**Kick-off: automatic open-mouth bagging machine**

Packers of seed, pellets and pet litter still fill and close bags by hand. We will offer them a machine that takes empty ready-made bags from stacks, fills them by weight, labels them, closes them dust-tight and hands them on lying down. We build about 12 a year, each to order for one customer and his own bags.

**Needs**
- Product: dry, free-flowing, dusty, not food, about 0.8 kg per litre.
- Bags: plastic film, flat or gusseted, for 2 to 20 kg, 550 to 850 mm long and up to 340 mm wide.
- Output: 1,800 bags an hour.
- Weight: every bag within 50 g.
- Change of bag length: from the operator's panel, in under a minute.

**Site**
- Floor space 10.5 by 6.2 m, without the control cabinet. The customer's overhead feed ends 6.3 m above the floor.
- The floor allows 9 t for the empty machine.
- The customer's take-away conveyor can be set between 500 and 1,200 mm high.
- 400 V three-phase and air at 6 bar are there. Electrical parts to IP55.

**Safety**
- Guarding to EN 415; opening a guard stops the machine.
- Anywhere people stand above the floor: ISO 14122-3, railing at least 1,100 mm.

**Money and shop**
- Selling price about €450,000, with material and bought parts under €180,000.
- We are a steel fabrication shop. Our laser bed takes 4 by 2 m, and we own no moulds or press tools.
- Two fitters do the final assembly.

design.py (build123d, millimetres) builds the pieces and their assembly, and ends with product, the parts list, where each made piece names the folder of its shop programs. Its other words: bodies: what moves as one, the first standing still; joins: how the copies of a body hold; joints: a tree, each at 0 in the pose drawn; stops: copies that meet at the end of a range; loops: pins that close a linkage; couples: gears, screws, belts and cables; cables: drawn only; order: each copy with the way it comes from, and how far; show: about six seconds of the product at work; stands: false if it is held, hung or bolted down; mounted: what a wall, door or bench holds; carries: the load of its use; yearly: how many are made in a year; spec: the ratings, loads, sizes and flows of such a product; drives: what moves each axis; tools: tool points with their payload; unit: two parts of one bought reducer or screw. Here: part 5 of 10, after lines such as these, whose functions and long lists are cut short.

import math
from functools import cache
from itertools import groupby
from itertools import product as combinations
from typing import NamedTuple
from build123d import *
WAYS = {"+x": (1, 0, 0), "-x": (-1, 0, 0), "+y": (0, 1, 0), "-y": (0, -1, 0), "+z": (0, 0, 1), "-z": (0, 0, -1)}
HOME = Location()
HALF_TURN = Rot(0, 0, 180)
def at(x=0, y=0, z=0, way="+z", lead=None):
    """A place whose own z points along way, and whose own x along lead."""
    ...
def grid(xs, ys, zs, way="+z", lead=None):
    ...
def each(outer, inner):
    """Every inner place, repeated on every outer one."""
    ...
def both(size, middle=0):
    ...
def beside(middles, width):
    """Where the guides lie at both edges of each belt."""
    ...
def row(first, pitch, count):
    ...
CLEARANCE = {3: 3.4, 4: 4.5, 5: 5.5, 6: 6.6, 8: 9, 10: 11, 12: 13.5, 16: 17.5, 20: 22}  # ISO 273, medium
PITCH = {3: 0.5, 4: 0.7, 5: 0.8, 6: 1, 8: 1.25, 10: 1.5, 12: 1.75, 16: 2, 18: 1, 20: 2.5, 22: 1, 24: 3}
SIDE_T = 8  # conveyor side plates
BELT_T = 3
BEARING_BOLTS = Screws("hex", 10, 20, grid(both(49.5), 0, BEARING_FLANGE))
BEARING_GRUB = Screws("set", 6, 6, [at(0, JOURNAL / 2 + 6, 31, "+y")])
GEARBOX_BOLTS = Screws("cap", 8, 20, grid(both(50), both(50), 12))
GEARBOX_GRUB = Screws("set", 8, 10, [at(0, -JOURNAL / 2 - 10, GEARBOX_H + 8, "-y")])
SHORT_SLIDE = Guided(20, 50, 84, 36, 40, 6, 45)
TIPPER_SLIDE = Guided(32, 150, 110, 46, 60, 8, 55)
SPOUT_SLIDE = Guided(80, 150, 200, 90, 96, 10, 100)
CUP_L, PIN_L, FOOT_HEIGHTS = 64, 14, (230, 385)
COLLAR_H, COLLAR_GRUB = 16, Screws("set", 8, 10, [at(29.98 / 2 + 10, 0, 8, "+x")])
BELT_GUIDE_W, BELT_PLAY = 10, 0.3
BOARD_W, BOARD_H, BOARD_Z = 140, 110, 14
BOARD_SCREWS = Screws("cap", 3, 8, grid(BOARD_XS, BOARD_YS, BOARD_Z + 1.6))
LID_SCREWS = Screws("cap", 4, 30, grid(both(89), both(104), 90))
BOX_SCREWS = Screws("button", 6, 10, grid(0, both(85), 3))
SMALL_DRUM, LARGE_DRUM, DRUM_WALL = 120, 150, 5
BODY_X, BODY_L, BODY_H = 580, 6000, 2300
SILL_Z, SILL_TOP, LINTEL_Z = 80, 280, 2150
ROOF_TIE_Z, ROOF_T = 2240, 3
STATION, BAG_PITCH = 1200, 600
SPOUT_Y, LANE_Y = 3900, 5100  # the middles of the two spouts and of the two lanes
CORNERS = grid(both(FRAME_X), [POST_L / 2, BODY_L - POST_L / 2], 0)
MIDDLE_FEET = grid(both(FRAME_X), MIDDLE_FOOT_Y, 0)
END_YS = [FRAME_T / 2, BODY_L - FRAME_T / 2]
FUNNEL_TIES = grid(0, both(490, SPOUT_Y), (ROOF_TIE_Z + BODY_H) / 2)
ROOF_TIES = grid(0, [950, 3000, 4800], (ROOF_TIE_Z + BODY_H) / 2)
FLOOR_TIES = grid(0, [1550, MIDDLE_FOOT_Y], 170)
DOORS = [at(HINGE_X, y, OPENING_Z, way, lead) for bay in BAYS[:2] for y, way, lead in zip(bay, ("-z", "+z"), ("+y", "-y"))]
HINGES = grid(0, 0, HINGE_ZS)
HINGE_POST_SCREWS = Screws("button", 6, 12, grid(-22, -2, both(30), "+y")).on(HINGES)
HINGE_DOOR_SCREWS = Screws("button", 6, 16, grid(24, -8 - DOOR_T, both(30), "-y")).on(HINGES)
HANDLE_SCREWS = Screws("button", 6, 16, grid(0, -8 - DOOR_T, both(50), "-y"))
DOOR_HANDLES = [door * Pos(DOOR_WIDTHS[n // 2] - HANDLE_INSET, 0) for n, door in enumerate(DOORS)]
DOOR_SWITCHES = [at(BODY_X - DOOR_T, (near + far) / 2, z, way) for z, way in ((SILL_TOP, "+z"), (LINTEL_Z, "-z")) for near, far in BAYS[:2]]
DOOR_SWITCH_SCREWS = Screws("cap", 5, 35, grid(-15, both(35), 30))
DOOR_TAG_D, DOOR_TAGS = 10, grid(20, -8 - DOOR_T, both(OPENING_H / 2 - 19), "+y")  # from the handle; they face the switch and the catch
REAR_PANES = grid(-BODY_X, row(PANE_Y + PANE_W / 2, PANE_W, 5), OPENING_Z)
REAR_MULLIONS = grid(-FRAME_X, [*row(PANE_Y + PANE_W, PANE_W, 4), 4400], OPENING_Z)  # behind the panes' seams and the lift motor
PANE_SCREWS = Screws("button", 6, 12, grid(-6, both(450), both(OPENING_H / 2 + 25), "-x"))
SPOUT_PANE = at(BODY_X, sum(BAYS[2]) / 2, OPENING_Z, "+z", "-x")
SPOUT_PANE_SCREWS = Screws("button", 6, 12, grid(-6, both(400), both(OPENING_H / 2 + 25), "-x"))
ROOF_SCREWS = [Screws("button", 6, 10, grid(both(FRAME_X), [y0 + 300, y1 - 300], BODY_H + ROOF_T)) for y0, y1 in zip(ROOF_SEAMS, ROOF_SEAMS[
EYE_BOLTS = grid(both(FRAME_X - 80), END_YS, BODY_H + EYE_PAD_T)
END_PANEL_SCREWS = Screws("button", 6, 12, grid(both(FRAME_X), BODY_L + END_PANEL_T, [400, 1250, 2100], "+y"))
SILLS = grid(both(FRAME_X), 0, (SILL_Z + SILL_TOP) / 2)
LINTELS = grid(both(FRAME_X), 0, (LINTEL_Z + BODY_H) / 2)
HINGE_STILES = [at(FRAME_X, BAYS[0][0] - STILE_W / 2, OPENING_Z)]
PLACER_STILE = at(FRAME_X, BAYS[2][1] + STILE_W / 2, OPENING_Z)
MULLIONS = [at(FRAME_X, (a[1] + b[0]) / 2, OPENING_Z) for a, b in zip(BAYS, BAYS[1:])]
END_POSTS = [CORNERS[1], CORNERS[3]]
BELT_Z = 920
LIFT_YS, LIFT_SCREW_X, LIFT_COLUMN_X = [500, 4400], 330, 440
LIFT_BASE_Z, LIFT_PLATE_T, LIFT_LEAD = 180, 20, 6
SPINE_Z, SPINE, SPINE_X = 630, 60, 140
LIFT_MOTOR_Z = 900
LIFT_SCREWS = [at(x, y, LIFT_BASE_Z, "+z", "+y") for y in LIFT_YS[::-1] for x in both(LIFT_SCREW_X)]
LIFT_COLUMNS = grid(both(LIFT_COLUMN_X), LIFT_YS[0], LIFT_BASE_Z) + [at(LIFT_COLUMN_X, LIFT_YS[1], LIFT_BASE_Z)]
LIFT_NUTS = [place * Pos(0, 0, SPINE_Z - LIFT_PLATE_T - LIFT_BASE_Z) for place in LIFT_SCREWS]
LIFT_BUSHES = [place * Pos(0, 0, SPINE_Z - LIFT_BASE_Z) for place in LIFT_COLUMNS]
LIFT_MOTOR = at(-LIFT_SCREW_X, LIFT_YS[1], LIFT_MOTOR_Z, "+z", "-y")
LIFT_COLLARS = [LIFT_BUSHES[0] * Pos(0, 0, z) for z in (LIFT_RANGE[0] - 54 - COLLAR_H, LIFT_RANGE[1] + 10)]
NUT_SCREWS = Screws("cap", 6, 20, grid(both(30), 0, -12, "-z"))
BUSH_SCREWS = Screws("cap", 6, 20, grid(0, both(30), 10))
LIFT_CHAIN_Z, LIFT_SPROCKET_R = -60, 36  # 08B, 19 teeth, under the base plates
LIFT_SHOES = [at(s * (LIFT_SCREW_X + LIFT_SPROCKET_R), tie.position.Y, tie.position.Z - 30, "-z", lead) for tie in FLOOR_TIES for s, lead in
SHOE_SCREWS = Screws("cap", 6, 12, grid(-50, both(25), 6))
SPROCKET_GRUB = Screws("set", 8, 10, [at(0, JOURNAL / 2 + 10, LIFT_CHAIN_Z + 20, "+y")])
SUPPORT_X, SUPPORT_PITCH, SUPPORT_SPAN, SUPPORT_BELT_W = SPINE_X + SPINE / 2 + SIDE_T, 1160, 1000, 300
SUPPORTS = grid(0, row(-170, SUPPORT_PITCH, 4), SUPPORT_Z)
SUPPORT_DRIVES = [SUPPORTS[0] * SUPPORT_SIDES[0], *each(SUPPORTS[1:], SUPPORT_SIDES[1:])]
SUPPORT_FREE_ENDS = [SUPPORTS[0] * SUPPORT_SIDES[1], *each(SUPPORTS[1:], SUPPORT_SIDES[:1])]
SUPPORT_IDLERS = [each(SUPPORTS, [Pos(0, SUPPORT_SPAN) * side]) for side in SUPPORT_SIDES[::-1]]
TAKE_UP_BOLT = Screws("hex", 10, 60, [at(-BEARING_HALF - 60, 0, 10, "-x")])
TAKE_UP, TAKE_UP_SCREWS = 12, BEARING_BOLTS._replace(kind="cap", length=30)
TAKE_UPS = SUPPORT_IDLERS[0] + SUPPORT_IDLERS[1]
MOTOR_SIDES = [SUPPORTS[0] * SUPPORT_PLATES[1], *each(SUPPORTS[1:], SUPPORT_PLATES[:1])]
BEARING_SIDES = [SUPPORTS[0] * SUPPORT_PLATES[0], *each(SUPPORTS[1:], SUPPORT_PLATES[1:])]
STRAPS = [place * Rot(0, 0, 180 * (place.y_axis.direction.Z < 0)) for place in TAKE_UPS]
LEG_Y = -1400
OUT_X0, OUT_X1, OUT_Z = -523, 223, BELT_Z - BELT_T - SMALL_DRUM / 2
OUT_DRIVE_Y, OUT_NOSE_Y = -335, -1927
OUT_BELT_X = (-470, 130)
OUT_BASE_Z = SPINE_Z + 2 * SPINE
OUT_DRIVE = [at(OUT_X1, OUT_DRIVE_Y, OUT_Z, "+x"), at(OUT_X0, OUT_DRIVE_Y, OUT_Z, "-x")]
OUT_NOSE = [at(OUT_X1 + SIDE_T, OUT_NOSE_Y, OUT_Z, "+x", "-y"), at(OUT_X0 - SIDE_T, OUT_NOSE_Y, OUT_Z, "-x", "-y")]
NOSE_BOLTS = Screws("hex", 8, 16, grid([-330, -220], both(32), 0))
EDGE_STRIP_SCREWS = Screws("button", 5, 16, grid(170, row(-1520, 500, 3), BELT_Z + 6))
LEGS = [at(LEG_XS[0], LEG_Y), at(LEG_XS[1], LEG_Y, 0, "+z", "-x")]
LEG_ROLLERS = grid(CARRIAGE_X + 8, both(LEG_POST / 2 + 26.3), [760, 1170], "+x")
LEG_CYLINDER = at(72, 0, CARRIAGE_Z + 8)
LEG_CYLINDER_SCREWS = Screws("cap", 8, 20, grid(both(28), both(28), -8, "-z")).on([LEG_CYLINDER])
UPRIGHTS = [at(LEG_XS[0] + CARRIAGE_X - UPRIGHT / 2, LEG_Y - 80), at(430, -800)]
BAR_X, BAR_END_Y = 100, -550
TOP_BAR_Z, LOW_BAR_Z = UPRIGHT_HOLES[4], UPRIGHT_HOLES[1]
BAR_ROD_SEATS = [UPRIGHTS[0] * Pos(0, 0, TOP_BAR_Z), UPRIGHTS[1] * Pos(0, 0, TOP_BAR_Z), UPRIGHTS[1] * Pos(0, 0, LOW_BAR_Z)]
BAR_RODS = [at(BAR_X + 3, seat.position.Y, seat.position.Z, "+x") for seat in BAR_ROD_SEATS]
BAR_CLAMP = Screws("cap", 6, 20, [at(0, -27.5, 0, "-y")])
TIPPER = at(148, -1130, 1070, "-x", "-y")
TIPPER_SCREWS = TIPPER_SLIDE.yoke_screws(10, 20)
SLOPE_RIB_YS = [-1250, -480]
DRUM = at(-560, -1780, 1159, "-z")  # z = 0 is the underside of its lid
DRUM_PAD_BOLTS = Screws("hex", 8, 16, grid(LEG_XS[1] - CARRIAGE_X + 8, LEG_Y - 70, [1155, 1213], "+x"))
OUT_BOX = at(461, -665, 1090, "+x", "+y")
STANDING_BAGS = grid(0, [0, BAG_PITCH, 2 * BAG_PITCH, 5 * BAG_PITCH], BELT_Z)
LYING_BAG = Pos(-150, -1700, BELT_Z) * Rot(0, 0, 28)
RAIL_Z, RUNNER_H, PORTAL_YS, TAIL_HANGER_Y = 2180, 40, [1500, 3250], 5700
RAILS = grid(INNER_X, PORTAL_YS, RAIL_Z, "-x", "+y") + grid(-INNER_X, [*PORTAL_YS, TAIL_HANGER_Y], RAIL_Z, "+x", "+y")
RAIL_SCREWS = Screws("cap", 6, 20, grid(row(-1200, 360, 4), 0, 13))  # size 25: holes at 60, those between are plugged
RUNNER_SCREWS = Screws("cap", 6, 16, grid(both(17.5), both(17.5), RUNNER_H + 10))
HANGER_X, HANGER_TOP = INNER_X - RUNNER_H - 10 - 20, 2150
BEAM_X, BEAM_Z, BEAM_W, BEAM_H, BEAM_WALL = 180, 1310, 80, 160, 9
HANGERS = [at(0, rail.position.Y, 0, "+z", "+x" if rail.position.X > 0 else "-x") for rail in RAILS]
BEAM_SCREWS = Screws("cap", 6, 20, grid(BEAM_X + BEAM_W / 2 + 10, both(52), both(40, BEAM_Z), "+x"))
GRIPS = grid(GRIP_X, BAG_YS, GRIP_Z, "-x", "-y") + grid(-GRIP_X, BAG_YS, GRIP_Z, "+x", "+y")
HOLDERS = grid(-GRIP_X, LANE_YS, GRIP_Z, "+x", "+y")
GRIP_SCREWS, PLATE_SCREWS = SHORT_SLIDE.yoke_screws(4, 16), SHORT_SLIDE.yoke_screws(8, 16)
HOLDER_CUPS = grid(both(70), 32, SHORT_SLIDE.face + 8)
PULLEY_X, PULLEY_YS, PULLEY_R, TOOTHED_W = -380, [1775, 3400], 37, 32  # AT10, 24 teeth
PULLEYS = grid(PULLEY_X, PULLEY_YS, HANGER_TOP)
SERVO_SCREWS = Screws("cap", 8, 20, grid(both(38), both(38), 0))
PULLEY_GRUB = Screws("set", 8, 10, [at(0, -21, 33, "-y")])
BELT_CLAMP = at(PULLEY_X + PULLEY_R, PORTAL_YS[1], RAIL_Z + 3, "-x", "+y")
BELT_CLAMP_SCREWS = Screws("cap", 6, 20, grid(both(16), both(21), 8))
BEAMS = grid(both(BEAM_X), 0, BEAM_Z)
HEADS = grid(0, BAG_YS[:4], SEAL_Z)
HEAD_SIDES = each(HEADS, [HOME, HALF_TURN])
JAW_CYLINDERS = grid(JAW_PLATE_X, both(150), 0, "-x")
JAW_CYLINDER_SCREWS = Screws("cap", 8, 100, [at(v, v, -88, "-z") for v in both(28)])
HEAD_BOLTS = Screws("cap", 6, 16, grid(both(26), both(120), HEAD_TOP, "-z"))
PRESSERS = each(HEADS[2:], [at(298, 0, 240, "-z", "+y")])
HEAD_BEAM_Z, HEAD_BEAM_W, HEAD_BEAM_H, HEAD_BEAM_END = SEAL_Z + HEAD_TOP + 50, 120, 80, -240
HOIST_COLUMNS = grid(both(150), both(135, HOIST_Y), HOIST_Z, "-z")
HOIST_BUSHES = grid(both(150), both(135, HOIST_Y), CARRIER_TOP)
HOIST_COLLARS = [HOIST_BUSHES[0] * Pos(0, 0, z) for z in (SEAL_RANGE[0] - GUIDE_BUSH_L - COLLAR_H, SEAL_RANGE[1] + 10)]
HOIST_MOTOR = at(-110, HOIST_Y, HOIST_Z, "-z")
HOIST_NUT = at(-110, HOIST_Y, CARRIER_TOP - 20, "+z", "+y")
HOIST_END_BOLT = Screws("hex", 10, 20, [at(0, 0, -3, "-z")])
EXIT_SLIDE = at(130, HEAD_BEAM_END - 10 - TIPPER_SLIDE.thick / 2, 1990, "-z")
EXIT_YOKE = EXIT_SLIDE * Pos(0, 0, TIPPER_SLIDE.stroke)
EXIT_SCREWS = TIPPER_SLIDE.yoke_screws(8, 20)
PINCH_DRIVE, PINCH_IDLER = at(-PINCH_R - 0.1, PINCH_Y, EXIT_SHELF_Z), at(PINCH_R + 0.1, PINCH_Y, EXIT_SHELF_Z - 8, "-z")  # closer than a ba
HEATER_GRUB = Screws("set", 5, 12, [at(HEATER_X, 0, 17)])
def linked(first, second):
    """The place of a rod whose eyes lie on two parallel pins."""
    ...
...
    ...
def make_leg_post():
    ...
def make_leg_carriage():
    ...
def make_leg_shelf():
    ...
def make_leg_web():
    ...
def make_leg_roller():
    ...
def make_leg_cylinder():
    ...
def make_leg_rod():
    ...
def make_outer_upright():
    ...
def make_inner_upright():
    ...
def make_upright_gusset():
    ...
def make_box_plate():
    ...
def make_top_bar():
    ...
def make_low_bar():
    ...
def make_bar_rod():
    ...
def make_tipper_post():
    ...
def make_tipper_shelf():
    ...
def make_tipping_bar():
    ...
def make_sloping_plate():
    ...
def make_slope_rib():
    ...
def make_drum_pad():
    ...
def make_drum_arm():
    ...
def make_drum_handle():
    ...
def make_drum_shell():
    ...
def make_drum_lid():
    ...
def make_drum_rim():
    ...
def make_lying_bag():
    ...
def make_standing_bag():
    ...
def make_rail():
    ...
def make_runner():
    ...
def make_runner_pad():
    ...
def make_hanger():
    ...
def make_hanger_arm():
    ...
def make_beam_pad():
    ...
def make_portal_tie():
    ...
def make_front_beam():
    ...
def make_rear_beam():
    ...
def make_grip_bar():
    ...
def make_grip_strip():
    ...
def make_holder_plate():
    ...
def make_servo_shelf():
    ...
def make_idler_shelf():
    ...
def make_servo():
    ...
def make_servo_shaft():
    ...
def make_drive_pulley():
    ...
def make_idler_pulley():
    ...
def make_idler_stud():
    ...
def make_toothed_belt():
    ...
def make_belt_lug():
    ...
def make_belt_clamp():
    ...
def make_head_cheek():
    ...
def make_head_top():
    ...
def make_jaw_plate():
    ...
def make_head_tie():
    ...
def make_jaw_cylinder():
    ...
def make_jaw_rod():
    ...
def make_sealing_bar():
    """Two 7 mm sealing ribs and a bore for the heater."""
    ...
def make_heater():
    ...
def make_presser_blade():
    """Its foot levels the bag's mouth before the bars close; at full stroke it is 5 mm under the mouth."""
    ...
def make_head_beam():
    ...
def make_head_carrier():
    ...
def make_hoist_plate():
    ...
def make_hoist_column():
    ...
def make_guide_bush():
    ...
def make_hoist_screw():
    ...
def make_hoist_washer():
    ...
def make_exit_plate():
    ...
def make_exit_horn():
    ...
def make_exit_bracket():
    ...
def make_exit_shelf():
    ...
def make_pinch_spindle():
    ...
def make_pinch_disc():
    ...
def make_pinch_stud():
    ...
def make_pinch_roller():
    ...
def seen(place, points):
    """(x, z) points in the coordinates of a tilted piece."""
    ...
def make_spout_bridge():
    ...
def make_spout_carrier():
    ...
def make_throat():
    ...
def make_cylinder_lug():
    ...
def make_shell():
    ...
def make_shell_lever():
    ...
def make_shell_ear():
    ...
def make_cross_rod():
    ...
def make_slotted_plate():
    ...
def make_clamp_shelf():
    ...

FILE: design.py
@cache
def make_gate_blade():
    """Cuts off the layer on the belt."""
    with BuildPart() as piece:
        folded("x", *both(TROUGH_HALF - 1), [(-16, SHORT_SLIDE.face), (24, SHORT_SLIDE.face), (24, GATE.position.Z - DOSING_Z - SMALL_DRUM / 2 - BELT_T - SHORT_SLIDE.stroke - 1)], 4)
        clear(GRIP_SCREWS)
    return piece.part


@cache
def make_hatch():
    with BuildPart() as piece:
        plate("z", 0, 3, rect(-310, 310, -255, 255, 20))
        clear(HATCH_SCREWS, HATCH_HANDLE_SCREWS.on(HATCH_HANDLES).seen_from(HATCH))
    return piece.part


@cache
def make_cell_bar():
    with BuildPart() as piece:
        plate("z", CELL_Z - 10, CELL_Z, rect(CELL_X - 25, CELL_X + 25, -176, 176, 4))
        clear(CELL_BAR_BOLTS)
        tap(CELL_SCREWS.on(CELLS[:1]), CELL_SCREWS.on(each([HALF_TURN], CELLS[1:])))
    return piece.part


@cache
def make_cell_seat():
    with BuildPart() as piece:
        plate("z", 0, 10, rect(-25, 25, -14, HOUSING_INSIDE - CELL_SEAT_Y))
        bore(HOME, 8, 0, 10)
    return piece.part


@cache
def make_load_cell():
    with BuildPart() as piece:
        block(-12, 114, -14, 14, 6, 36)
        block(66, 114, -14, 14, 0, 6)
        boss(at(0, 0, 21, "+x"), 29, 18, 60)
        boss(HOME, 20, 36, 46)
        clear(CELL_SCREWS)
        tap(CELL_LOAD_SCREW)
    return piece.part


@cache
def make_bucket_side():
    with BuildPart() as piece:
        lip = lambda x: FLAP_Z - 21 / math.cos(math.radians(30)) - (FLAP_X - x) * math.tan(math.radians(30))
        plate("y", 0, BUCKET_T, mirrored([(0, lip(0)), (BUCKET_X + 3, lip(BUCKET_X + 3)), (FLAP_X + 20, FLAP_Z - 10, 10), (FLAP_X + 20, FLAP_Z + 20, 10), (BUCKET_X + 8, FLAP_Z + 50), (BUCKET_X + 8, BUCKET_TOP, 4)]))
        bore(grid(both(FLAP_X), 0, FLAP_Z, "+y"), 10, 0, BUCKET_T)
    return piece.part


@cache
def make_bucket_end():
    with BuildPart() as piece:
        plate("x", BUCKET_X, BUCKET_X + 3, rect(-BUCKET_HALF, BUCKET_HALF, FLAP_Z - 34, BUCKET_TOP))
    return piece.part


@cache
def make_bucket_ledge():
    with BuildPart() as piece:
        plate("z", CELL_Z + 46, CELL_Z + 58, [(BUCKET_X + 3, -BUCKET_HALF), (CELL_X + 16, -BUCKET_HALF, 8), (CELL_X + 16, BUCKET_HALF, 8), (BUCKET_X + 3, BUCKET_HALF)])
        bore(grid(CELL_X, row(-CELL_Y, CELL_Y, 3), CELL_Z + 46), CLEARANCE[8], 0, 12)
    return piece.part


@cache
def make_bucket_lug():
    with BuildPart() as piece:
        x, z = FLAP_LUG
        plate("y", PIN_L / 2, PIN_L / 2 + 8, [(BUCKET_X + 3, z + 30), (x + 16, z + 16, 10), (x + 16, z - 16, 10), (BUCKET_X + 3, z - 16)])
        bore(FLAP_PINS[0], 10, -8, 0)
    return piece.part


@cache
def make_flap():
    """Two of them meet in a V under the bucket, 1 mm apart."""
    with BuildPart() as piece:
        half = BUCKET_HALF + BUCKET_T + 3.5
        tip = 4 - FLAP_L  # the side walls end short of the floor's lip, and are mitred
        folded("x", tip, 18, [(-half, 16), (-half, -27), (half, -27), (half, 16)], 3)
        plate("y", -half, half, [(tip, -19), (tip + 26, 26), (tip, 26)], mode=CUT)
        block(-FLAP_L, tip, *both(half - 8), -27, -24)
        bore(at(way="+y"), 12.02, -half, half)
    return piece.part


@cache
def make_flap_ear():
    with BuildPart() as piece:
        (x, z), = seen(FLAP, [FLAP_EAR])
        plate("y", PIN_L / 2, PIN_L / 2 + 8, [(-60, -27), (x + 16, -27), (x + 16, z - 16, 10), (x - 16, z - 16, 10)])
        bore(FLAP.inverse() * FLAP_PINS[1], 10, -8, 0)
    return piece.part


@cache
def make_flap_screw():
    with BuildPart() as piece:
        shoulder_screw(4, BUCKET_T)
    return piece.part


def wall(plane_and_corners, t):
    plane, corners = plane_and_corners
    plate("z", 0, t, [tuple(plane.to_local_coords(p))[:2] for p in corners])


@cache
def make_hopper_slope():
    with BuildPart() as piece:
        wall(HOPPER_WALLS[0], HOPPER_T)
    return piece.part


@cache
def make_hopper_end():
    with BuildPart() as piece:
        wall(HOPPER_WALLS[1], HOPPER_T)
    return piece.part


@cache
def make_hopper_saddle():
    with BuildPart() as piece:
        wall(HOPPER_WALLS[2], HOPPER_T)
    return piece.part


@cache
def make_hopper_back():
    with BuildPart() as piece:
        wall(HOPPER_WALLS[3], HOPPER_T)
        bore(wall_places(HOPPER_WALLS[3], HOPPER_T)[0].inverse() * LEVEL_PROBES[0], 18, -HOPPER_T, 0)
    return piece.part


@cache
def make_hopper_flange():
    with BuildPart() as piece:
        top = FEEDER_TOP + LID_T + 6
        plate("z", top - 6, top, rect(INLET_XS[0] - 16, INLET_XS[1] + 24, *both(INLET_HALF + 48), 8), rect(INLET_XS[0] + 2, INLET_XS[1] - 4, *both(INLET_HALF - 4), 3))
        clear(HOPPER_BOLTS)
    return piece.part


@cache
def make_funnel_flange():
    with BuildPart() as piece:
        plate("z", -DECK_T - 6, -DECK_T, rect(*both(FUNNEL_HALF[0] + 48), *both(FUNNEL_HALF[1] + 25), 8), rect(*both(FUNNEL_HALF[0] - 4), *both(FUNNEL_HALF[1] - 4), 3))
        clear(FUNNEL_BOLTS)
    return piece.part


@cache
def make_funnel_right():
    with BuildPart() as piece:
        wall(UPPER_WALLS[0], FUNNEL_T)
    return piece.part


@cache
def make_funnel_outer():
    with BuildPart() as piece:
        wall(UPPER_WALLS[1], FUNNEL_T)
    return piece.part


@cache
def make_funnel_inner():
    with BuildPart() as piece:
        wall(UPPER_WALLS[2], FUNNEL_T)
    return piece.part


@cache
def make_funnel_left():
    with BuildPart() as piece:
        wall(UPPER_WALLS[3], FUNNEL_T)
    return piece.part


@cache
def make_neck_flange():
    with BuildPart() as piece:
        plate("z", NECK_Z - 8, NECK_Z, rect(-130, 130, -110, 110, 20))
        bore(HOME, 2 * NECK - 6, NECK_Z - 8, NECK_Z)
        clear(NECK_BOLTS)
    return piece.part


@cache
def make_chute_plate():
    with BuildPart() as piece:
        plate("z", 0, 8, rect(-252, 252, -532, 532, 15), rect(-190, 190, -160, 160, 30))
        bore(grid(0, both(BAG_PITCH / 2), 0), DROP_D + 0.3, 0, 8)
        bore(each([Pos(0, -SPOUT_Y)], CHUTE_RODS), 15.3, 0, 8)
        bore(each(grid(0, both(BAG_PITCH / 2), -NECK_Z), NECK_BOLTS.places), 8, 0, 8)
    return piece.part


@cache
def make_drop_tube():
    with BuildPart() as piece:
        pipe(DROP_D, 3, LOW_FUNNEL_Z - 20, CHUTE_PLATE_ZS[1] + 7)
    return piece.part


@cache
def make_chute_rod():
    with BuildPart() as piece:
        boss(HOME, 15, CHUTE_PLATE_ZS[0] - 14, CHUTE_PLATE_ZS[1] + 22)
    return piece.part


@cache
def make_low_funnel_side():
    with BuildPart() as piece:
        wall(LOWER_WALLS[0], FUNNEL_T)
    return piece.part


@cache
def make_low_funnel_end():
    with BuildPart() as piece:
        wall(LOWER_WALLS[1], FUNNEL_T)
    return piece.part


@cache
def make_low_funnel_lid():
    with BuildPart() as piece:
        plate("z", LOW_FUNNEL_Z, LOW_FUNNEL_Z + 6, rect(*both(LOW_FUNNEL_HALF[0] + 20), *both(LOW_FUNNEL_HALF[1] + 20), 8))
        bore(HOME, DROP_D + 6, LOW_FUNNEL_Z, LOW_FUNNEL_Z + 6)
    return piece.part


@cache
def make_funnel_base():
    with BuildPart() as piece:
        plate("z", FUNNEL_BASE_Z - 10, FUNNEL_BASE_Z, rect(-250, 250, SPOUT_Y - 640, SPOUT_Y + 520, 10), rect(-115, 115, SPOUT_Y - 65, SPOUT_Y + 65, 8), *[rect(-74, 74, *both(74, c.position.Y), 3) for c in CHUTES])
        clear(FUNNEL_BASE_BOLTS)
    return piece.part


@cache
def make_outlet_tube():
    with BuildPart() as piece:
        box_tube("z", SPOUT_Z + CARRIER_Z - 25, FUNNEL_BASE_Z - 10, 160, 160, 4)
    return piece.part


@cache
def make_air_stand():
    with BuildPart() as piece:
        plate("z", -8, 0, [(-65, FUNNEL_BASE_Z - AIR_UNIT.position.Z), (65, FUNNEL_BASE_Z - AIR_UNIT.position.Z), (65, 110, 10), (-65, 110, 10)])
        tap(AIR_UNIT_SCREWS)
    return piece.part


@cache
def make_air_unit():
    with BuildPart() as piece:
        block(-60, 60, -20, 20, 0, 8)
        plate("z", 0, 85, rect(-130, 130, 22, 95, 8))
        block(-30, 30, 15, 25, 0, 60)
        boss(grid([-90, 90], 22, 48, "-y"), 56, 0, 120)
        boss(grid([-90, 20], 95, 45, "+y"), 48, 0, 75)
        boss(Pos(20, 58), 62, 85, 112)
        clear(AIR_UNIT_SCREWS)
    return piece.part


# ---------------------------------------------------------------- operator pedestal, tray and connector box
@cache
def make_pedestal_foot():
    with BuildPart() as piece:
        plate("z", 0, 12, rect(-175, 175, -175, 175, 10))
        bore(grid(both(145), both(145), 0), 14, 0, 12)
        tap(EARTH_STUDS.seen_from(PEDESTAL))
    return piece.part


@cache
def make_pedestal_column():
    with BuildPart() as piece:
        box_tube("z", 12, DESK_ZS[0], 140, 100, 4)
        bore(PEDESTAL_ENTRY, ENTRY_D, -4, 0)
    return piece.part


@cache
def make_entry_grommet():
    with BuildPart() as piece:
        turned([(11.5, -6), (ENTRY_D / 2 - 1, -6), (ENTRY_D / 2, -5), (ENTRY_D / 2, 0), (18, 0), (17, 3), (11.5, 3)])
    return piece.part


@cache
def make_desk_back():
    with BuildPart() as piece:
        folded("y", DESK_T - DESK_H / 2, DESK_H / 2 - DESK_T, [(-DESK_W / 2, -DESK_T), (-DESK_W / 2, -DESK_D), (DESK_W / 2, -DESK_D), (DESK_W / 2, -DESK_T)], DESK_T)
    return piece.part


@cache
def make_desk_end():
    with BuildPart() as piece:
        plate("y", 0, DESK_T, [(-DESK_W / 2, -DESK_T), (-DESK_W / 2, -DESK_D, 7.5), (DESK_W / 2, -DESK_D, 7.5), (DESK_W / 2, -DESK_T)])
    return piece.part


@cache
def make_desk_floor():
    with BuildPart() as piece:
        plate("y", 0, DESK_T, [(-DESK_W / 2, -DESK_T), (-DESK_W / 2, -DESK_D, 7.5), (DESK_W / 2, -DESK_D, 7.5), (DESK_W / 2, -DESK_T)])
        bore(at(-25, 0, -DESK_D / 2, "+y"), 60, 0, DESK_T)
    return piece.part


@cache
def make_desk_frame():
    with BuildPart() as piece:
        plate("z", -DESK_T, 0, rect(*both(DESK_W / 2), *both(DESK_H / 2), 4), rect(*both(DESK_W / 2 - 30), *both(DESK_H / 2 - 25), 8))
        tap(DESK_SCREWS)
    return piece.part


@cache
def make_desk_door():
    with BuildPart() as piece:
        plate("z", 0, DESK_T, rect(*both(DESK_W / 2 - 2), *both(DESK_H / 2 - 2), 8), rect(-68, 68, *both(50, SCREEN_AT.position.Y), 3))
        bore([*BLACK_BUTTONS, *WHITE_BUTTONS, STOP_BUTTON], 22.3, -DESK_T, 0)
        clear(DESK_SCREWS)
        tap(SCREEN_SCREWS.on([SCREEN_AT]))
    return piece.part

@cache
def make_panel():
    with BuildPart() as piece:
        plate("z", 0, 6, rect(-88, 88, -68, 68, 6))
        block(-66, 66, -48, 48, -45, 0)
        block(-56, 56, -42, 42, 5, 6, CUT)
        clear(SCREEN_SCREWS)
    return piece.part


@cache
def make_screen():
    with BuildPart() as piece:
        block(-56, 56, -42, 42, 5, 6)
    return piece.part


def button():
    turned([(0, -45), (10, -45), (10, -14), (11, -14), (11, 0), (14.5, 0), (14.5, 7), (11, 9), (11, 12), (0, 12)])


@cache
def make_black_button():
    with BuildPart() as piece:
        button()
    return piece.part


@cache
def make_white_button():
    with BuildPart() as piece:
        button()
    return piece.part


@cache
def make_stop_button():
    with BuildPart() as piece:
        button()
        turned([(0, 12), (9, 12), (9, 22), (20, 24), (20, 32), (12, 37), (0, 38)])
    return piece.part


@cache
def make_button_nut():
    with BuildPart() as piece:
        pipe(29, 3.5, -DESK_T - 7, -DESK_T)
    return piece.part


def tray(axis, lo, hi, middle):
    floor = BODY_H + ROOF_T
    folded(axis, lo, hi, [(middle - TRAY_W / 2, floor + TRAY_H), (middle - TRAY_W / 2, floor), (middle + TRAY_W / 2, floor), (middle + TRAY_W / 2, floor + TRAY_H)], 2)
    clear(TRAY_SCREWS)


@cache
def make_long_tray():
    with BuildPart() as piece:
        tray("y", 215, TRAY_END, TRAY_X)
        for grommet in (HEAD_GROMMET, TRANSFER_GROMMET):
            plate("x", TRAY_X - TRAY_W / 2, TRAY_X - TRAY_W / 2 + 2, rect(*both(70, grommet.position.Y), BODY_H + 16, BODY_H + 56, 10), mode=CUT)
    return piece.part


@cache
def make_cross_tray():
    with BuildPart() as piece:
        tray("x", -400, TRAY_X - TRAY_W / 2, 150)
    return piece.part


@cache
def make_connector_box():
    with BuildPart() as piece:
        plate("z", 0, 6, rect(-350, 350, -370, 370, 8))
        plate("z", 6, 200, rect(-300, 300, -380, 380, 8))
        with Locations(*grid(row(-210, 140, 4), -405, 100)):
            Box(100, 50, 60)
        clear(CONNECTOR_SCREWS)
    return piece.part


# ---------------------------------------------------------------- valve islands, sensors and cable ways
@cache
def make_valve_island():
    with BuildPart() as piece:
        plate("z", 0, 6, rect(-78, 78, -15, 15, 5))
        plate("z", 0, 55, rect(-60, 60, -25, 25, 3))
        with Locations(*grid(row(-36, 18, 5), 0, 55)):
            Box(2, 50, 8, mode=CUT)
        boss(OUTLETS, 12, -8, 0)
        boss([AIR_IN, AIR_OUT, BUS_IN, BUS_OUT], 16, -8, 0)
        clear(ISLAND_SCREWS)
    return piece.part


@cache
def make_grommet():
    with BuildPart() as piece:
        turned([(32, -7), (GROMMET_D / 2 - 1, -7), (GROMMET_D / 2, -6), (GROMMET_D / 2, 0), (45, 0), (44, 3), (32, 3)])
    return piece.part


@cache
def make_cable_clamp():
    with BuildPart() as piece:
        plate("z", 0, 6, rect(-30, 30, -32, 32, 4))
        plate("y", -15, 15, rect(-30, 30, 0, 66, 4), rect(-21, 21, 12, 56, 8))
        clear(CABLE_CLAMP_SCREWS)
    return piece.part


def barrel_sensor():
    boss(HOME, 18, -14, SENSOR_L - 10)
    hexagon(24, 0, 4)
    boss(HOME, 12, SENSOR_L - 10, SENSOR_L)


@cache
def make_photocell():
    with BuildPart() as piece:
        barrel_sensor()
    return piece.part


@cache
def make_level_probe():
    with BuildPart() as piece:
        barrel_sensor()
    return piece.part


# ---------------------------------------------------------------- the product's lists
CREAM, YELLOW, PANEL_GREY = "#e2dfd4 paint", "#f0a500 paint", "#d6dade paint"
MOTOR_BLUE, SLATE, BELT_GREEN, GUIDE_GREEN = "#5b6b76 paint", "#66706f paint", "#1d4541 plastic", "#22a878 plastic"


def made(folder, material, finish, **more):
    return {"folder": folder, "material": material, "finish": finish, **more}


def bought(name, grams, finish, **more):
    return {"bought": name, "grams": grams, "finish": finish, **more}


def point(place, z=0):
    return [round(v, 3) for v in (place * Pos(0, 0, z)).position]


def heading(place):
    return [round(v, 6) for v in place.z_axis.direction]


def tapped(screws, start, end):
    """The threads that take these screws, from start to end under their heads."""
    return [{"male": False, "d": screws.d, "pitch": PITCH[screws.d], "from": point(p, -start), "to": point(p, -end)} for p in screws.places]


def stud(d, start, end, place=HOME, male=True):
    return {"male": male, "d": d, "pitch": PITCH[d], "from": point(place, start), "to": point(place, end)}


def copies(text):
    """'Key-1..3, Nut-2' stands for Key-1, Key-2, Key-3 and Nut-2."""
    names = []
    for item in text.split(", "):
        name, _, numbers = item.rpartition("-")
        first, _, last = numbers.partition("..")
        names += [f"{name}-{n}" for n in range(int(first), int(last or first) + 1)] if name else [item]
    return names


def joined(kind, copy, others):
    return [[copy, other, kind] for other in copies(others)]


def joint(kind, name, on, place, span=None, **more):
    """Each joint moves the body of its own name, along or about the z of its place."""
    return {"name": name, "type": kind, "on": on, "moves": name, "at": point(place), "axis": heading(place), **({"range": list(span)} if span else {}), **more}


def pinned(first, second, place):
    return {"between": [first, second], "at": point(place), "axis": heading(place)}


def belted(follows, driver, wheel, driving_wheel, belt):
    return {"follows": follows, "drive": driver, "between": [wheel, driving_wheel], "belt": belt}


def drive(name, fixed, moving, rated, peak, speed, brake=False):
    return {"joint": name, "by": [fixed, moving], "rated": rated, "peak": peak, "speed": speed, "brake": brake}


def put(text, way=None, travel=None, **more):
    return {"put": copies(text), **({"from": list(WAYS.get(way, way)), "travel": travel} if way else {}), **more}


if __name__ == "__main__":
    assembly = Compound(children=[
        *[place * make_body_foot() for place in CORNERS + MIDDLE_FEET],  # Body foot
        *[place * make_corner_post() for place in CORNERS[::2]],  # Corner post
        *[place * make_end_post() for place in END_POSTS],  # End post
        *[place * make_middle_leg() for place in MIDDLE_FEET],  # Middle leg
        SILLS[0] * make_rear_sill(),  # Rear sill-1
        SILLS[1] * make_front_sill(),  # Front sill-1
        *[place * make_end_sill() for place in grid(0, END_YS, 150)],  # End sill
        *[place * make_cross_tie() for place in FLOOR_TIES],  # Cross tie
        MULLIONS[0] * make_mullion(),  # Mullion-1
        MULLIONS[1] * make_middle_post(),  # Middle post-1
        *[place * make_hinge_stile() for place in HINGE_STILES],  # Hinge stile
        *[place * make_plain_stile() for place in [*REAR_MULLIONS, PLACER_STILE]],  # Plain stile
        LINTELS[0] * make_rear_lintel(),  # Rear lintel-1
        LINTELS[1] * make_front_lintel(),  # Front lintel-1
        *[place * make_end_lintel() for place in grid(0, END_YS, (LINTEL_Z + BODY_H) / 2)],  # End lintel
        *[place * make_cross_tie() for place in ROOF_TIES],  # Cross tie
        *[place * make_funnel_tie() for place in FUNNEL_TIES],  # Funnel tie
        *[place * make_eye_pad() for place in EYE_BOLTS],  # Eye pad
        HOME * make_exit_roof(),  # Exit roof-1
        *fitted(ROOF_SCREWS[0]),  # Button screw M6x10
        HOME * make_sealer_roof(),  # Sealer roof-1
        *fitted(ROOF_SCREWS[1]),  # Button screw M6x10
        HOME * make_spout_roof(),  # Spout roof-1
        *fitted(ROOF_SCREWS[2]),  # Button screw M6x10
        HOME * make_placer_roof(),  # Placer roof-1
        *fitted(ROOF_SCREWS[3]),  # Button screw M6x10
        *[place * make_eye_bolt() for place in EYE_BOLTS],  # Eye bolt
        HOME * make_end_panel(),  # End panel-1
        *fitted(END_PANEL_SCREWS),  # Button screw M6x12
        *[place * make_rear_pane() for place in REAR_PANES],  # Rear pane
        *fitted(PANE_SCREWS, REAR_PANES),  # Button screw M6x12
        SPOUT_PANE * make_spout_pane(),  # Spout pane-1
        *fitted(SPOUT_PANE_SCREWS, [SPOUT_PANE]),  # Button screw M6x12
        *[place * make_door_switch() for place in DOOR_SWITCHES[:2]],  # Door switch
        *[place * make_door_magnet() for place in DOOR_SWITCHES[2:]],  # Door magnet
        *fitted(DOOR_SWITCH_SCREWS, DOOR_SWITCHES),  # Cap screw M5x35
        *[place * make_exit_door() for place in DOORS[:2]],  # Exit door
        *[place * make_sealer_door() for place in DOORS[2:]],  # Sealer door
        *[place * make_hinge_post_leaf() for place in each(DOORS, HINGES)],  # Hinge post leaf
        *[place * make_hinge_door_leaf() for place in each(DOORS, HINGES)],  # Hinge door leaf
        *fitted(HINGE_DOOR_SCREWS, DOORS),  # Button screw M6x16
        *[place * make_door_tag() for place in each(DOOR_HANDLES, DOOR_TAGS)],  # Door tag
        *[place * make_door_handle() for place in DOOR_HANDLES],  # Door handle
        *fitted(HANDLE_SCREWS, DOOR_HANDLES),  # Button screw M6x16
        *fitted(HINGE_POST_SCREWS, DOORS),  # Button screw M6x12
        *[place * make_lift_base() for place in grid(0, LIFT_YS, LIFT_BASE_Z)],  # Lift base
        at(-LIFT_SCREW_X, LIFT_YS[1], LIFT_MOTOR_Z) * make_lift_motor_shelf(),  # Lift motor shelf-1
        *[place * make_lift_yoke() for place in grid(0, LIFT_YS, SPINE_Z)],  # Lift yoke
        *[place * make_spine() for place in grid(both(SPINE_X), 0, SPINE_Z + SPINE / 2)],  # Spine
        *[place * make_support_motor_side() for place in MOTOR_SIDES],  # Support motor side
        *[place * make_support_bearing_side() for place in BEARING_SIDES],  # Support bearing side
        *[place * make_support_bed() for place in SUPPORTS],  # Support bed
        *[place * make_take_up_lug() for place in TAKE_UPS],  # Take up lug
        *[place * make_belt_guide() for place in each(SUPPORTS, grid(beside([0], SUPPORT_BELT_W), SUPPORT_SPAN / 2, LARGE_DRUM / 2 - 1, "+z", "+y"))],  # Belt guide
        *[place * make_linear_bush() for place in LIFT_BUSHES],  # Linear bush
        *fitted(BUSH_SCREWS, LIFT_BUSHES),  # Cap screw M6x20
        LIFT_COLLARS[0] * make_stop_collar(),  # Stop collar-1
        *[place * make_lift_column() for place in LIFT_COLUMNS],  # Lift column
        LIFT_COLLARS[1] * make_stop_collar(),  # Stop collar-2
        *fitted(COLLAR_GRUB, LIFT_COLLARS),  # Set screw M8x10
        *[place * make_bearing_housing() for place in LIFT_SCREWS],  # Bearing housing
        *[place * make_bearing_insert() for place in LIFT_SCREWS],  # Bearing insert
        *fitted(BEARING_BOLTS, LIFT_SCREWS),  # Bolt M10x20
        *[place * make_lead_nut() for place in LIFT_NUTS],  # Lead nut
        *fitted(NUT_SCREWS, LIFT_NUTS),  # Cap screw M6x20
        LIFT_SCREWS[0] * make_driven_lift_screw(),  # Driven lift screw-1
        *[place * make_lift_screw() for place in LIFT_SCREWS[1:]],  # Lift screw
        *fitted(BEARING_GRUB, LIFT_SCREWS),  # Set screw M6x6
        *[place * make_lift_sprocket() for place in LIFT_SCREWS],  # Lift sprocket
        *fitted(SPROCKET_GRUB, LIFT_SCREWS),  # Set screw M8x10
        Pos(0, 0, LIFT_BASE_Z + LIFT_CHAIN_Z) * make_lift_chain(),  # Lift chain-1
        *[place * make_lift_shoe() for place in LIFT_SHOES],  # Lift shoe
        *fitted(SHOE_SCREWS, LIFT_SHOES),  # Cap screw M6x12
        *[place * make_key() for place in [LIFT_MOTOR]],  # Key
        *[place * make_lift_gearmotor() for place in [LIFT_MOTOR]],  # Lift gearmotor
        *[place * make_lift_output() for place in [LIFT_MOTOR]],  # Lift output
        *fitted(GEARBOX_BOLTS, [LIFT_MOTOR]),  # Cap screw M8x20
        *fitted(GEARBOX_GRUB, [LIFT_MOTOR]),  # Set screw M8x10
        *[place * make_support_drum() for place in SUPPORT_DRIVES],  # Support drum
        *[place * make_large_drum_disc() for place in SUPPORT_DRIVES],  # Large drum disc
        *[place * make_large_drum_disc() for place in SUPPORT_FREE_ENDS],  # Large drum disc
        *[place * make_drive_stub() for place in SUPPORT_DRIVES],  # Drive stub
        *[place * make_idle_stub() for place in SUPPORT_FREE_ENDS],  # Idle stub
        *[place * make_bearing_housing() for place in SUPPORT_FREE_ENDS],  # Bearing housing
        *[place * make_bearing_insert() for place in SUPPORT_FREE_ENDS],  # Bearing insert
        *fitted(BEARING_BOLTS, SUPPORT_FREE_ENDS),  # Bolt M10x20
        *fitted(BEARING_GRUB, SUPPORT_FREE_ENDS),  # Set screw M6x6
        *[place * make_support_drum() for place in SUPPORT_IDLERS[0]],  # Support drum
        *[place * make_large_drum_disc() for place in SUPPORT_IDLERS[0]],  # Large drum disc
        *[place * make_large_drum_disc() for place in SUPPORT_IDLERS[1]],  # Large drum disc
        *[place * make_idle_stub() for place in SUPPORT_IDLERS[0]],  # Idle stub
        *[place * make_idle_stub() for place in SUPPORT_IDLERS[1]],  # Idle stub
        *[place * make_take_up_strap() for place in STRAPS],  # Take up strap
        *[place * make_bearing_housing() for place in TAKE_UPS],  # Bearing housing
        *[place * make_bearing_insert() for place in TAKE_UPS],  # Bearing insert
        *fitted(TAKE_UP_SCREWS, TAKE_UPS),  # Cap screw M10x30
        *fitted(BEARING_GRUB, TAKE_UPS),  # Set screw M6x6
        *[place * make_key() for place in SUPPORT_DRIVES],  # Key
        *[place * make_support_gearmotor() for place in SUPPORT_DRIVES],  # Support gearmotor
        *[place * make_support_output() for place in SUPPORT_DRIVES],  # Support output
        *fitted(GEARBOX_BOLTS, SUPPORT_DRIVES),  # Cap screw M8x20
        *fitted(GEARBOX_GRUB, SUPPORT_DRIVES),  # Set screw M8x10
        *fitted(TAKE_UP_BOLT, TAKE_UPS),  # Bolt M10x60
        *[place * make_support_belt() for place in each(SUPPORTS, [at(way="+x")])],  # Support belt
        at(0, -450, OUT_BASE_Z - SPINE / 2) * make_discharge_tie(),  # Discharge tie-1
        at(0, UPRIGHTS[1].position.Y, OUT_BASE_Z - SPINE / 2) * make_upright_tie(),  # Upright tie-1
        at(0, LEG_Y, OUT_BASE_Z - SPINE / 2) * make_leg_tie(),  # Leg tie-1
        OUT_DRIVE[0] * make_discharge_motor_side(),  # Discharge motor side-1
        at(OUT_X0 + SIDE_T, OUT_DRIVE_Y, OUT_Z, "+x") * make_discharge_bearing_side(),  # Discharge bearing side-1
        HOME * make_discharge_bed(),  # Discharge bed-1
        at(OUT_BELT_X[0] - BELT_PLAY - BELT_GUIDE_W / 2, LEG_Y - 160, BELT_Z - 4, "+z", "+y") * make_belt_guide(),  # Belt guide-9
        *[place * make_leg_carriage() for place in LEGS],  # Leg carriage
        *[place * make_leg_shelf() for place in LEGS],  # Leg shelf
        *[place * make_leg_web() for place in LEGS],  # Leg web
        UPRIGHTS[0] * make_outer_upright(),  # Outer upright-1
        UPRIGHTS[1] * make_inner_upright(),  # Inner upright-1
        UPRIGHTS[1] * make_upright_gusset(),  # Upright gusset-1
        OUT_BOX * make_box_plate(),  # Box plate-1
        at(OUT_X1 + SPINE / 2, TIPPER.position.Y) * make_tipper_post(),  # Tipper post-1
        TIPPER * make_tipper_shelf(),  # Tipper shelf-1
        *[place * make_slope_rib() for place in grid(0, SLOPE_RIB_YS, 0)],  # Slope rib
        HOME * make_sloping_plate(),  # Sloping plate-1
        *[place * make_leg_foot() for place in LEGS],  # Leg foot
        *[place * make_leg_post() for place in LEGS],  # Leg post
        *[place * make_leg_roller() for place in each(LEGS, LEG_ROLLERS)],  # Leg roller
        *[place * make_leg_cylinder() for place in each(LEGS, [LEG_CYLINDER])],  # Leg cylinder
        *[place * make_leg_rod() for place in each(LEGS, [LEG_CYLINDER])],  # Leg rod
        *fitted(LEG_CYLINDER_SCREWS, LEGS),  # Cap screw M8x20
        *[place * make_discharge_drum() for place in OUT_DRIVE[:1]],  # Discharge drum
        *[place * make_small_drum_disc() for place in OUT_DRIVE[:1]],  # Small drum disc
        *[place * make_small_drum_disc() for place in OUT_DRIVE[1:]],  # Small drum disc
        *[place * make_drive_stub() for place in OUT_DRIVE[:1]],  # Drive stub
        *[place * make_idle_stub() for place in OUT_DRIVE[1:]],  # Idle stub
        *[place * make_bearing_housing() for place in OUT_DRIVE[1:]],  # Bearing housing
        *[place * make_bearing_insert() for place in OUT_DRIVE[1:]],  # Bearing insert
        *fitted(BEARING_BOLTS, OUT_DRIVE[1:]),  # Bolt M10x20
        *fitted(BEARING_GRUB, OUT_DRIVE[1:]),  # Set screw M6x6
        *[place * make_key() for place in OUT_DRIVE[:1]],  # Key
        *[place * make_belt_gearmotor() for place in OUT_DRIVE[:1]],  # Belt gearmotor
        *[place * make_belt_output() for place in OUT_DRIVE[:1]],  # Belt output
        *fitted(GEARBOX_BOLTS, OUT_DRIVE[:1]),  # Cap screw M8x20
        *fitted(GEARBOX_GRUB, OUT_DRIVE[:1]),  # Set screw M8x10
        OUT_NOSE[0] * make_nose_drum(),  # Nose drum-1
        *[place * make_small_drum_disc() for place in OUT_NOSE],  # Small drum disc
        *[place * make_idle_stub() for place in OUT_NOSE],  # Idle stub
        *[place * make_tension_plate() for place in OUT_NOSE],  # Tension plate
        *[place * make_take_up_lug() for place in OUT_NOSE],  # Take up lug
        *fitted(NOSE_BOLTS, OUT_NOSE),  # Bolt M8x16
        *[place * make_bearing_housing() for place in OUT_NOSE],  # Bearing housing
        *[place * make_bearing_insert() for place in OUT_NOSE],  # Bearing insert
        *fitted(BEARING_BOLTS, OUT_NOSE),  # Bolt M10x20
        *fitted(BEARING_GRUB, OUT_NOSE),  # Set screw M6x6
        *fitted(TAKE_UP_BOLT, OUT_NOSE),  # Bolt M10x60
        at(0, 0, OUT_Z, "+x") * make_discharge_belt(),  # Discharge belt-1
        HOME * make_edge_strip(),  # Edge strip-1
        *fitted(EDGE_STRIP_SCREWS),  # Button screw M5x16
        at(BAR_X, BAR_END_Y, TOP_BAR_Z, "-y", "-z") * make_top_bar(),  # Top bar-1
        *[place * make_bar_rod() for place in BAR_RODS[:2]],  # Bar rod
        at(BAR_X, BAR_END_Y, LOW_BAR_Z, "-y", "-z") * make_low_bar(),  # Low bar-1
        BAR_RODS[2] * make_bar_rod(),  # Bar rod-3
        *fitted(BAR_CLAMP, BAR_ROD_SEATS),  # Cap screw M6x20
        *[place * make_tipper_cylinder() for place in [TIPPER]],  # Tipper cylinder
        *[place * make_tipper_yoke() for place in [TIPPER]],  # Tipper yoke
        *fitted(TIPPER_SLIDE.fixing, [TIPPER]),  # Cap screw M8x55
        TIPPER * make_tipping_bar(),  # Tipping bar-1
        *fitted(TIPPER_SCREWS, [TIPPER]),  # Cap screw M8x20
        HOME * make_drum_pad(),  # Drum pad-1
        HOME * make_drum_arm(),  # Drum arm-1
        DRUM * make_idle_stub(),  # Idle stub-16
        DRUM * Pos(0, 0, -46) * Rot(180, 0, -20) * make_drum_handle(),  # Drum handle-1
        DRUM * make_drum_lid(),  # Drum lid-1
        DRUM * make_drum_shell(),  # Drum shell-1
        DRUM * make_drum_rim(),  # Drum rim-1
        DRUM * make_bearing_housing(),  # Bearing housing-20
        DRUM * make_bearing_insert(),  # Bearing insert-20
        *fitted(BEARING_BOLTS, [DRUM]),  # Bolt M10x20
        *fitted(BEARING_GRUB, [DRUM]),  # Set screw M6x6
        *fitted(DRUM_PAD_BOLTS),  # Bolt M8x16
        *[place * make_junction_box() for place in [OUT_BOX]],  # Junction box
        *fitted(BOX_SCREWS, [OUT_BOX]),  # Button screw M6x10
        *[place * make_sensor_board() for place in each([OUT_BOX], [Pos(0, 0, BOARD_Z)])],  # Sensor board
        *fitted(BOARD_SCREWS, [OUT_BOX]),  # Cap screw M3x8
        *[place * make_junction_lid() for place in [OUT_BOX]],  # Junction lid
        *fitted(LID_SCREWS, [OUT_BOX]),  # Cap screw M4x30
        LYING_BAG * make_lying_bag(),  # Lying bag-1
        *[place * make_standing_bag() for place in STANDING_BAGS],  # Standing bag
        PULLEYS[0] * make_servo_shelf(),  # Servo shelf-1
        PULLEYS[1] * make_idler_shelf(),  # Idler shelf-1
        *[place * make_rail() for place in RAILS],  # Rail
        *[place * make_runner() for place in RAILS],  # Runner
        *fitted(RAIL_SCREWS, RAILS),  # Cap screw M6x20
        *[place * make_hanger() for place in each(HANGERS, [Pos(HANGER_X, 0)])],  # Hanger
        *[place * make_runner_pad() for place in HANGERS],  # Runner pad
        *[place * make_hanger_arm() for place in each(HANGERS, [Pos(0, 0, BEAM_Z)])],  # Hanger arm
        *[place * make_beam_pad() for place in HANGERS],  # Beam pad
        *[place * make_portal_tie() for place in grid(0, PORTAL_YS, HANGER_TOP - 20)],  # Portal tie
        BELT_CLAMP * make_belt_lug(),  # Belt lug-1
        *fitted(RUNNER_SCREWS, RAILS),  # Cap screw M6x16
        BEAMS[1] * make_front_beam(),  # Front beam-1
        BEAMS[0] * make_rear_beam(),  # Rear beam-1
        *[place * make_short_cylinder() for place in GRIPS],  # Short cylinder
        *[place * make_short_yoke() for place in GRIPS],  # Short yoke
        *fitted(SHORT_SLIDE.fixing, GRIPS),  # Cap screw M6x45
        *[place * make_grip_bar() for place in GRIPS],  # Grip bar
        *fitted(GRIP_SCREWS, GRIPS),  # Cap screw M6x16
        *[place * make_grip_strip() for place in GRIPS],  # Grip strip
        *[place * make_short_cylinder() for place in HOLDERS],  # Short cylinder
        *[place * make_short_yoke() for place in HOLDERS],  # Short yoke
        *fitted(SHORT_SLIDE.fixing, HOLDERS),  # Cap screw M6x45
        *[place * make_holder_plate() for place in HOLDERS],  # Holder plate
        *fitted(PLATE_SCREWS, HOLDERS),  # Cap screw M6x16
        *[place * make_cup() for place in each(HOLDERS, HOLDER_CUPS)],  # Cup
        *fitted(BEAM_SCREWS, HANGERS),  # Cap screw M6x20
        PULLEYS[0] * make_servo(),  # Servo-1
        PULLEYS[0] * make_servo_shaft(),  # Servo shaft-1
        *fitted(SERVO_SCREWS, PULLEYS[:1]),  # Cap screw M8x20
        PULLEYS[0] * make_drive_pulley(),  # Drive pulley-1
        *fitted(PULLEY_GRUB, PULLEYS[:1]),  # Set screw M8x10
        PULLEYS[1] * make_idler_stud(),  # Idler stud-1
        PULLEYS[1] * make_idler_pulley(),  # Idler pulley-1
        at(PULLEY_X, 0, RAIL_Z + 3, "+z", "+y") * make_toothed_belt(),  # Toothed belt-1
        BELT_CLAMP * make_belt_clamp(),  # Belt clamp-1
        *fitted(BELT_CLAMP_SCREWS, [BELT_CLAMP]),  # Cap screw M6x20
        HOME * make_hoist_plate(),  # Hoist plate-1
        Pos(0, 0, HEAD_BEAM_Z) * make_head_beam(),  # Head beam-1
        HOME * make_head_carrier(),  # Head carrier-1
        *[place * make_guide_bush() for place in HOIST_BUSHES],  # Guide bush
        *fitted(BUSH_SCREWS, HOIST_BUSHES),  # Cap screw M6x20
        HOIST_NUT * make_lead_nut(),  # Lead nut-5
        *fitted(NUT_SCREWS, [HOIST_NUT]),  # Cap screw M6x20
        HOIST_MOTOR * make_hoist_screw(),  # Hoist screw-1
        HOIST_MOTOR * make_key(),  # Key-7
        HOIST_MOTOR * make_height_gearmotor(),  # Height gearmotor-1
        HOIST_MOTOR * make_height_output(),  # Height output-1
        *fitted(GEARBOX_GRUB, [HOIST_MOTOR]),  # Set screw M8x10
        HOIST_MOTOR * make_hoist_washer(),  # Hoist washer-1
        *fitted(HOIST_END_BOLT, [HOIST_MOTOR]),  # Bolt M10x20
        *fitted(GEARBOX_BOLTS, [HOIST_MOTOR]),  # Cap screw M8x20
        *[place * make_hoist_column() for place in HOIST_COLUMNS],  # Hoist column
        HOIST_COLLARS[1] * make_stop_collar(),  # Stop collar-3
        *fitted(COLLAR_GRUB, HOIST_COLLARS[1:]),  # Set screw M8x10
        HOIST_COLLARS[0] * make_stop_collar(),  # Stop collar-4
        *fitted(COLLAR_GRUB, HOIST_COLLARS[:1]),  # Set screw M8x10
        HOME * make_exit_plate(),  # Exit plate-1
        *[place * make_exit_horn() for place in grid([-115, 150], 0, 0)],  # Exit horn
        *[place * make_head_top() for place in HEADS],  # Head top
        *[place * make_head_cheek() for place in HEAD_SIDES],  # Head cheek
        *[place * make_jaw_plate() for place in HEAD_SIDES],  # Jaw plate
        *[place * make_head_tie() for place in HEAD_SIDES],  # Head tie
        *[place * make_sealing_bar() for place in HEAD_SIDES],  # Sealing bar
        *[place * make_heater() for place in HEAD_SIDES],  # Heater
        *fitted(HEATER_GRUB, HEAD_SIDES),  # Set screw M5x12
        *[place * make_jaw_cylinder() for place in each(HEAD_SIDES, JAW_CYLINDERS)],  # Jaw cylinder
        *[place * make_jaw_rod() for place in each(HEAD_SIDES, JAW_CYLINDERS)],  # Jaw rod
        *fitted(JAW_CYLINDER_SCREWS, each(HEAD_SIDES, JAW_CYLINDERS)),  # Cap screw M8x100
        *[place * make_short_cylinder() for place in PRESSERS],  # Short cylinder
        *[place * make_short_yoke() for place in PRESSERS],  # Short yoke
        *fitted(SHORT_SLIDE.fixing, PRESSERS),  # Cap screw M6x45
        *[place * make_presser_blade() for place in PRESSERS],  # Presser blade
        *fitted(GRIP_SCREWS, PRESSERS),  # Cap screw M6x16
        *fitted(HEAD_BOLTS, HEADS),  # Cap screw M6x16
        *[place * make_tipper_cylinder() for place in [EXIT_SLIDE]],  # Tipper cylinder
        *[place * make_tipper_yoke() for place in [EXIT_YOKE]],  # Tipper yoke

        *fitted(TIPPER_SLIDE.fixing, [EXIT_SLIDE]),  # Cap screw M8x55
        HOME * make_exit_shelf(),  # Exit shelf-1
        HOME * make_exit_bracket(),  # Exit bracket-1
        PINCH_DRIVE * make_pinch_spindle(),  # Pinch spindle-1
        PINCH_DRIVE * make_drive_stub(),  # Drive stub-6
        PINCH_DRIVE * make_pinch_disc(),  # Pinch disc-1
        *[place * make_key() for place in [PINCH_DRIVE]],  # Key
        *[place * make_exit_gearmotor() for place in [PINCH_DRIVE]],  # Exit gearmotor
        *[place * make_exit_output() for place in [PINCH_DRIVE]],  # Exit output
        *fitted(GEARBOX_BOLTS, [PINCH_DRIVE]),  # Cap screw M8x20
        *fitted(GEARBOX_GRUB, [PINCH_DRIVE]),  # Set screw M8x10
        PINCH_IDLER * make_pinch_stud(),  # Pinch stud-1
        PINCH_IDLER * make_pinch_roller(),  # Pinch roller-1
        *fitted(EXIT_SCREWS, [EXIT_YOKE]),  # Cap screw M8x20
        HOME * make_spout_bridge(),  # Spout bridge-1
        *[place * make_spout_cylinder() for place in [SPOUT_CYLINDER]],  # Spout cylinder
        *[place * make_spout_yoke() for place in [SPOUT_YOKE]],  # Spout yoke
        *fitted(SPOUT_SLIDE.fixing, [SPOUT_CYLINDER]),  # Cap screw M10x100
        at(0, SPOUT_Y, SPOUT_Z) * make_spout_carrier(),  # Spout carrier-1
        *[place * make_throat() for place in SPOUTS],  # Throat
        *[place * make_cylinder_lug() for place in HALVES],  # Cylinder lug
        *[place * make_shell() for place in each(HALVES, [SHELL])],  # Shell
        *[place * make_shell_lever() for place in each(HALVES, grid(0, [-SHELL_Y - 8, SHELL_Y], 0))],  # Shell lever
        *[place * make_shell_ear() for place in each(HALVES, [SHELL])],  # Shell ear
        *[place * make_pivot_screw() for place in each(HALVES, SHELL_PIVOTS)],  # Pivot screw
        *[place * make_swing_cylinder() for place in SHELL_CYLINDERS],  # Swing cylinder
        *[place * make_swing_rod() for place in SHELL_CYLINDERS],  # Swing rod
        *[place * make_pivot_screw() for place in each(HALVES, SHELL_PINS[:1])],  # Pivot screw
        *[place * make_pivot_screw() for place in each(HALVES, SHELL_PINS[1:])],  # Pivot screw
        *[place * make_cross_rod() for place in each(SPOUTS, [linked(*CROSS_PINS)])],  # Cross rod
        *[place * make_pivot_screw() for place in each(SPOUTS, CROSS_PINS)],  # Pivot screw
        *[place * make_slotted_plate() for place in HALVES],  # Slotted plate
        *[place * make_clamp_shelf() for place in HALVES],  # Clamp shelf
        *[place * make_gusset_cylinder() for place in each(HALVES, [GUSSET_CYLINDER])],  # Gusset cylinder
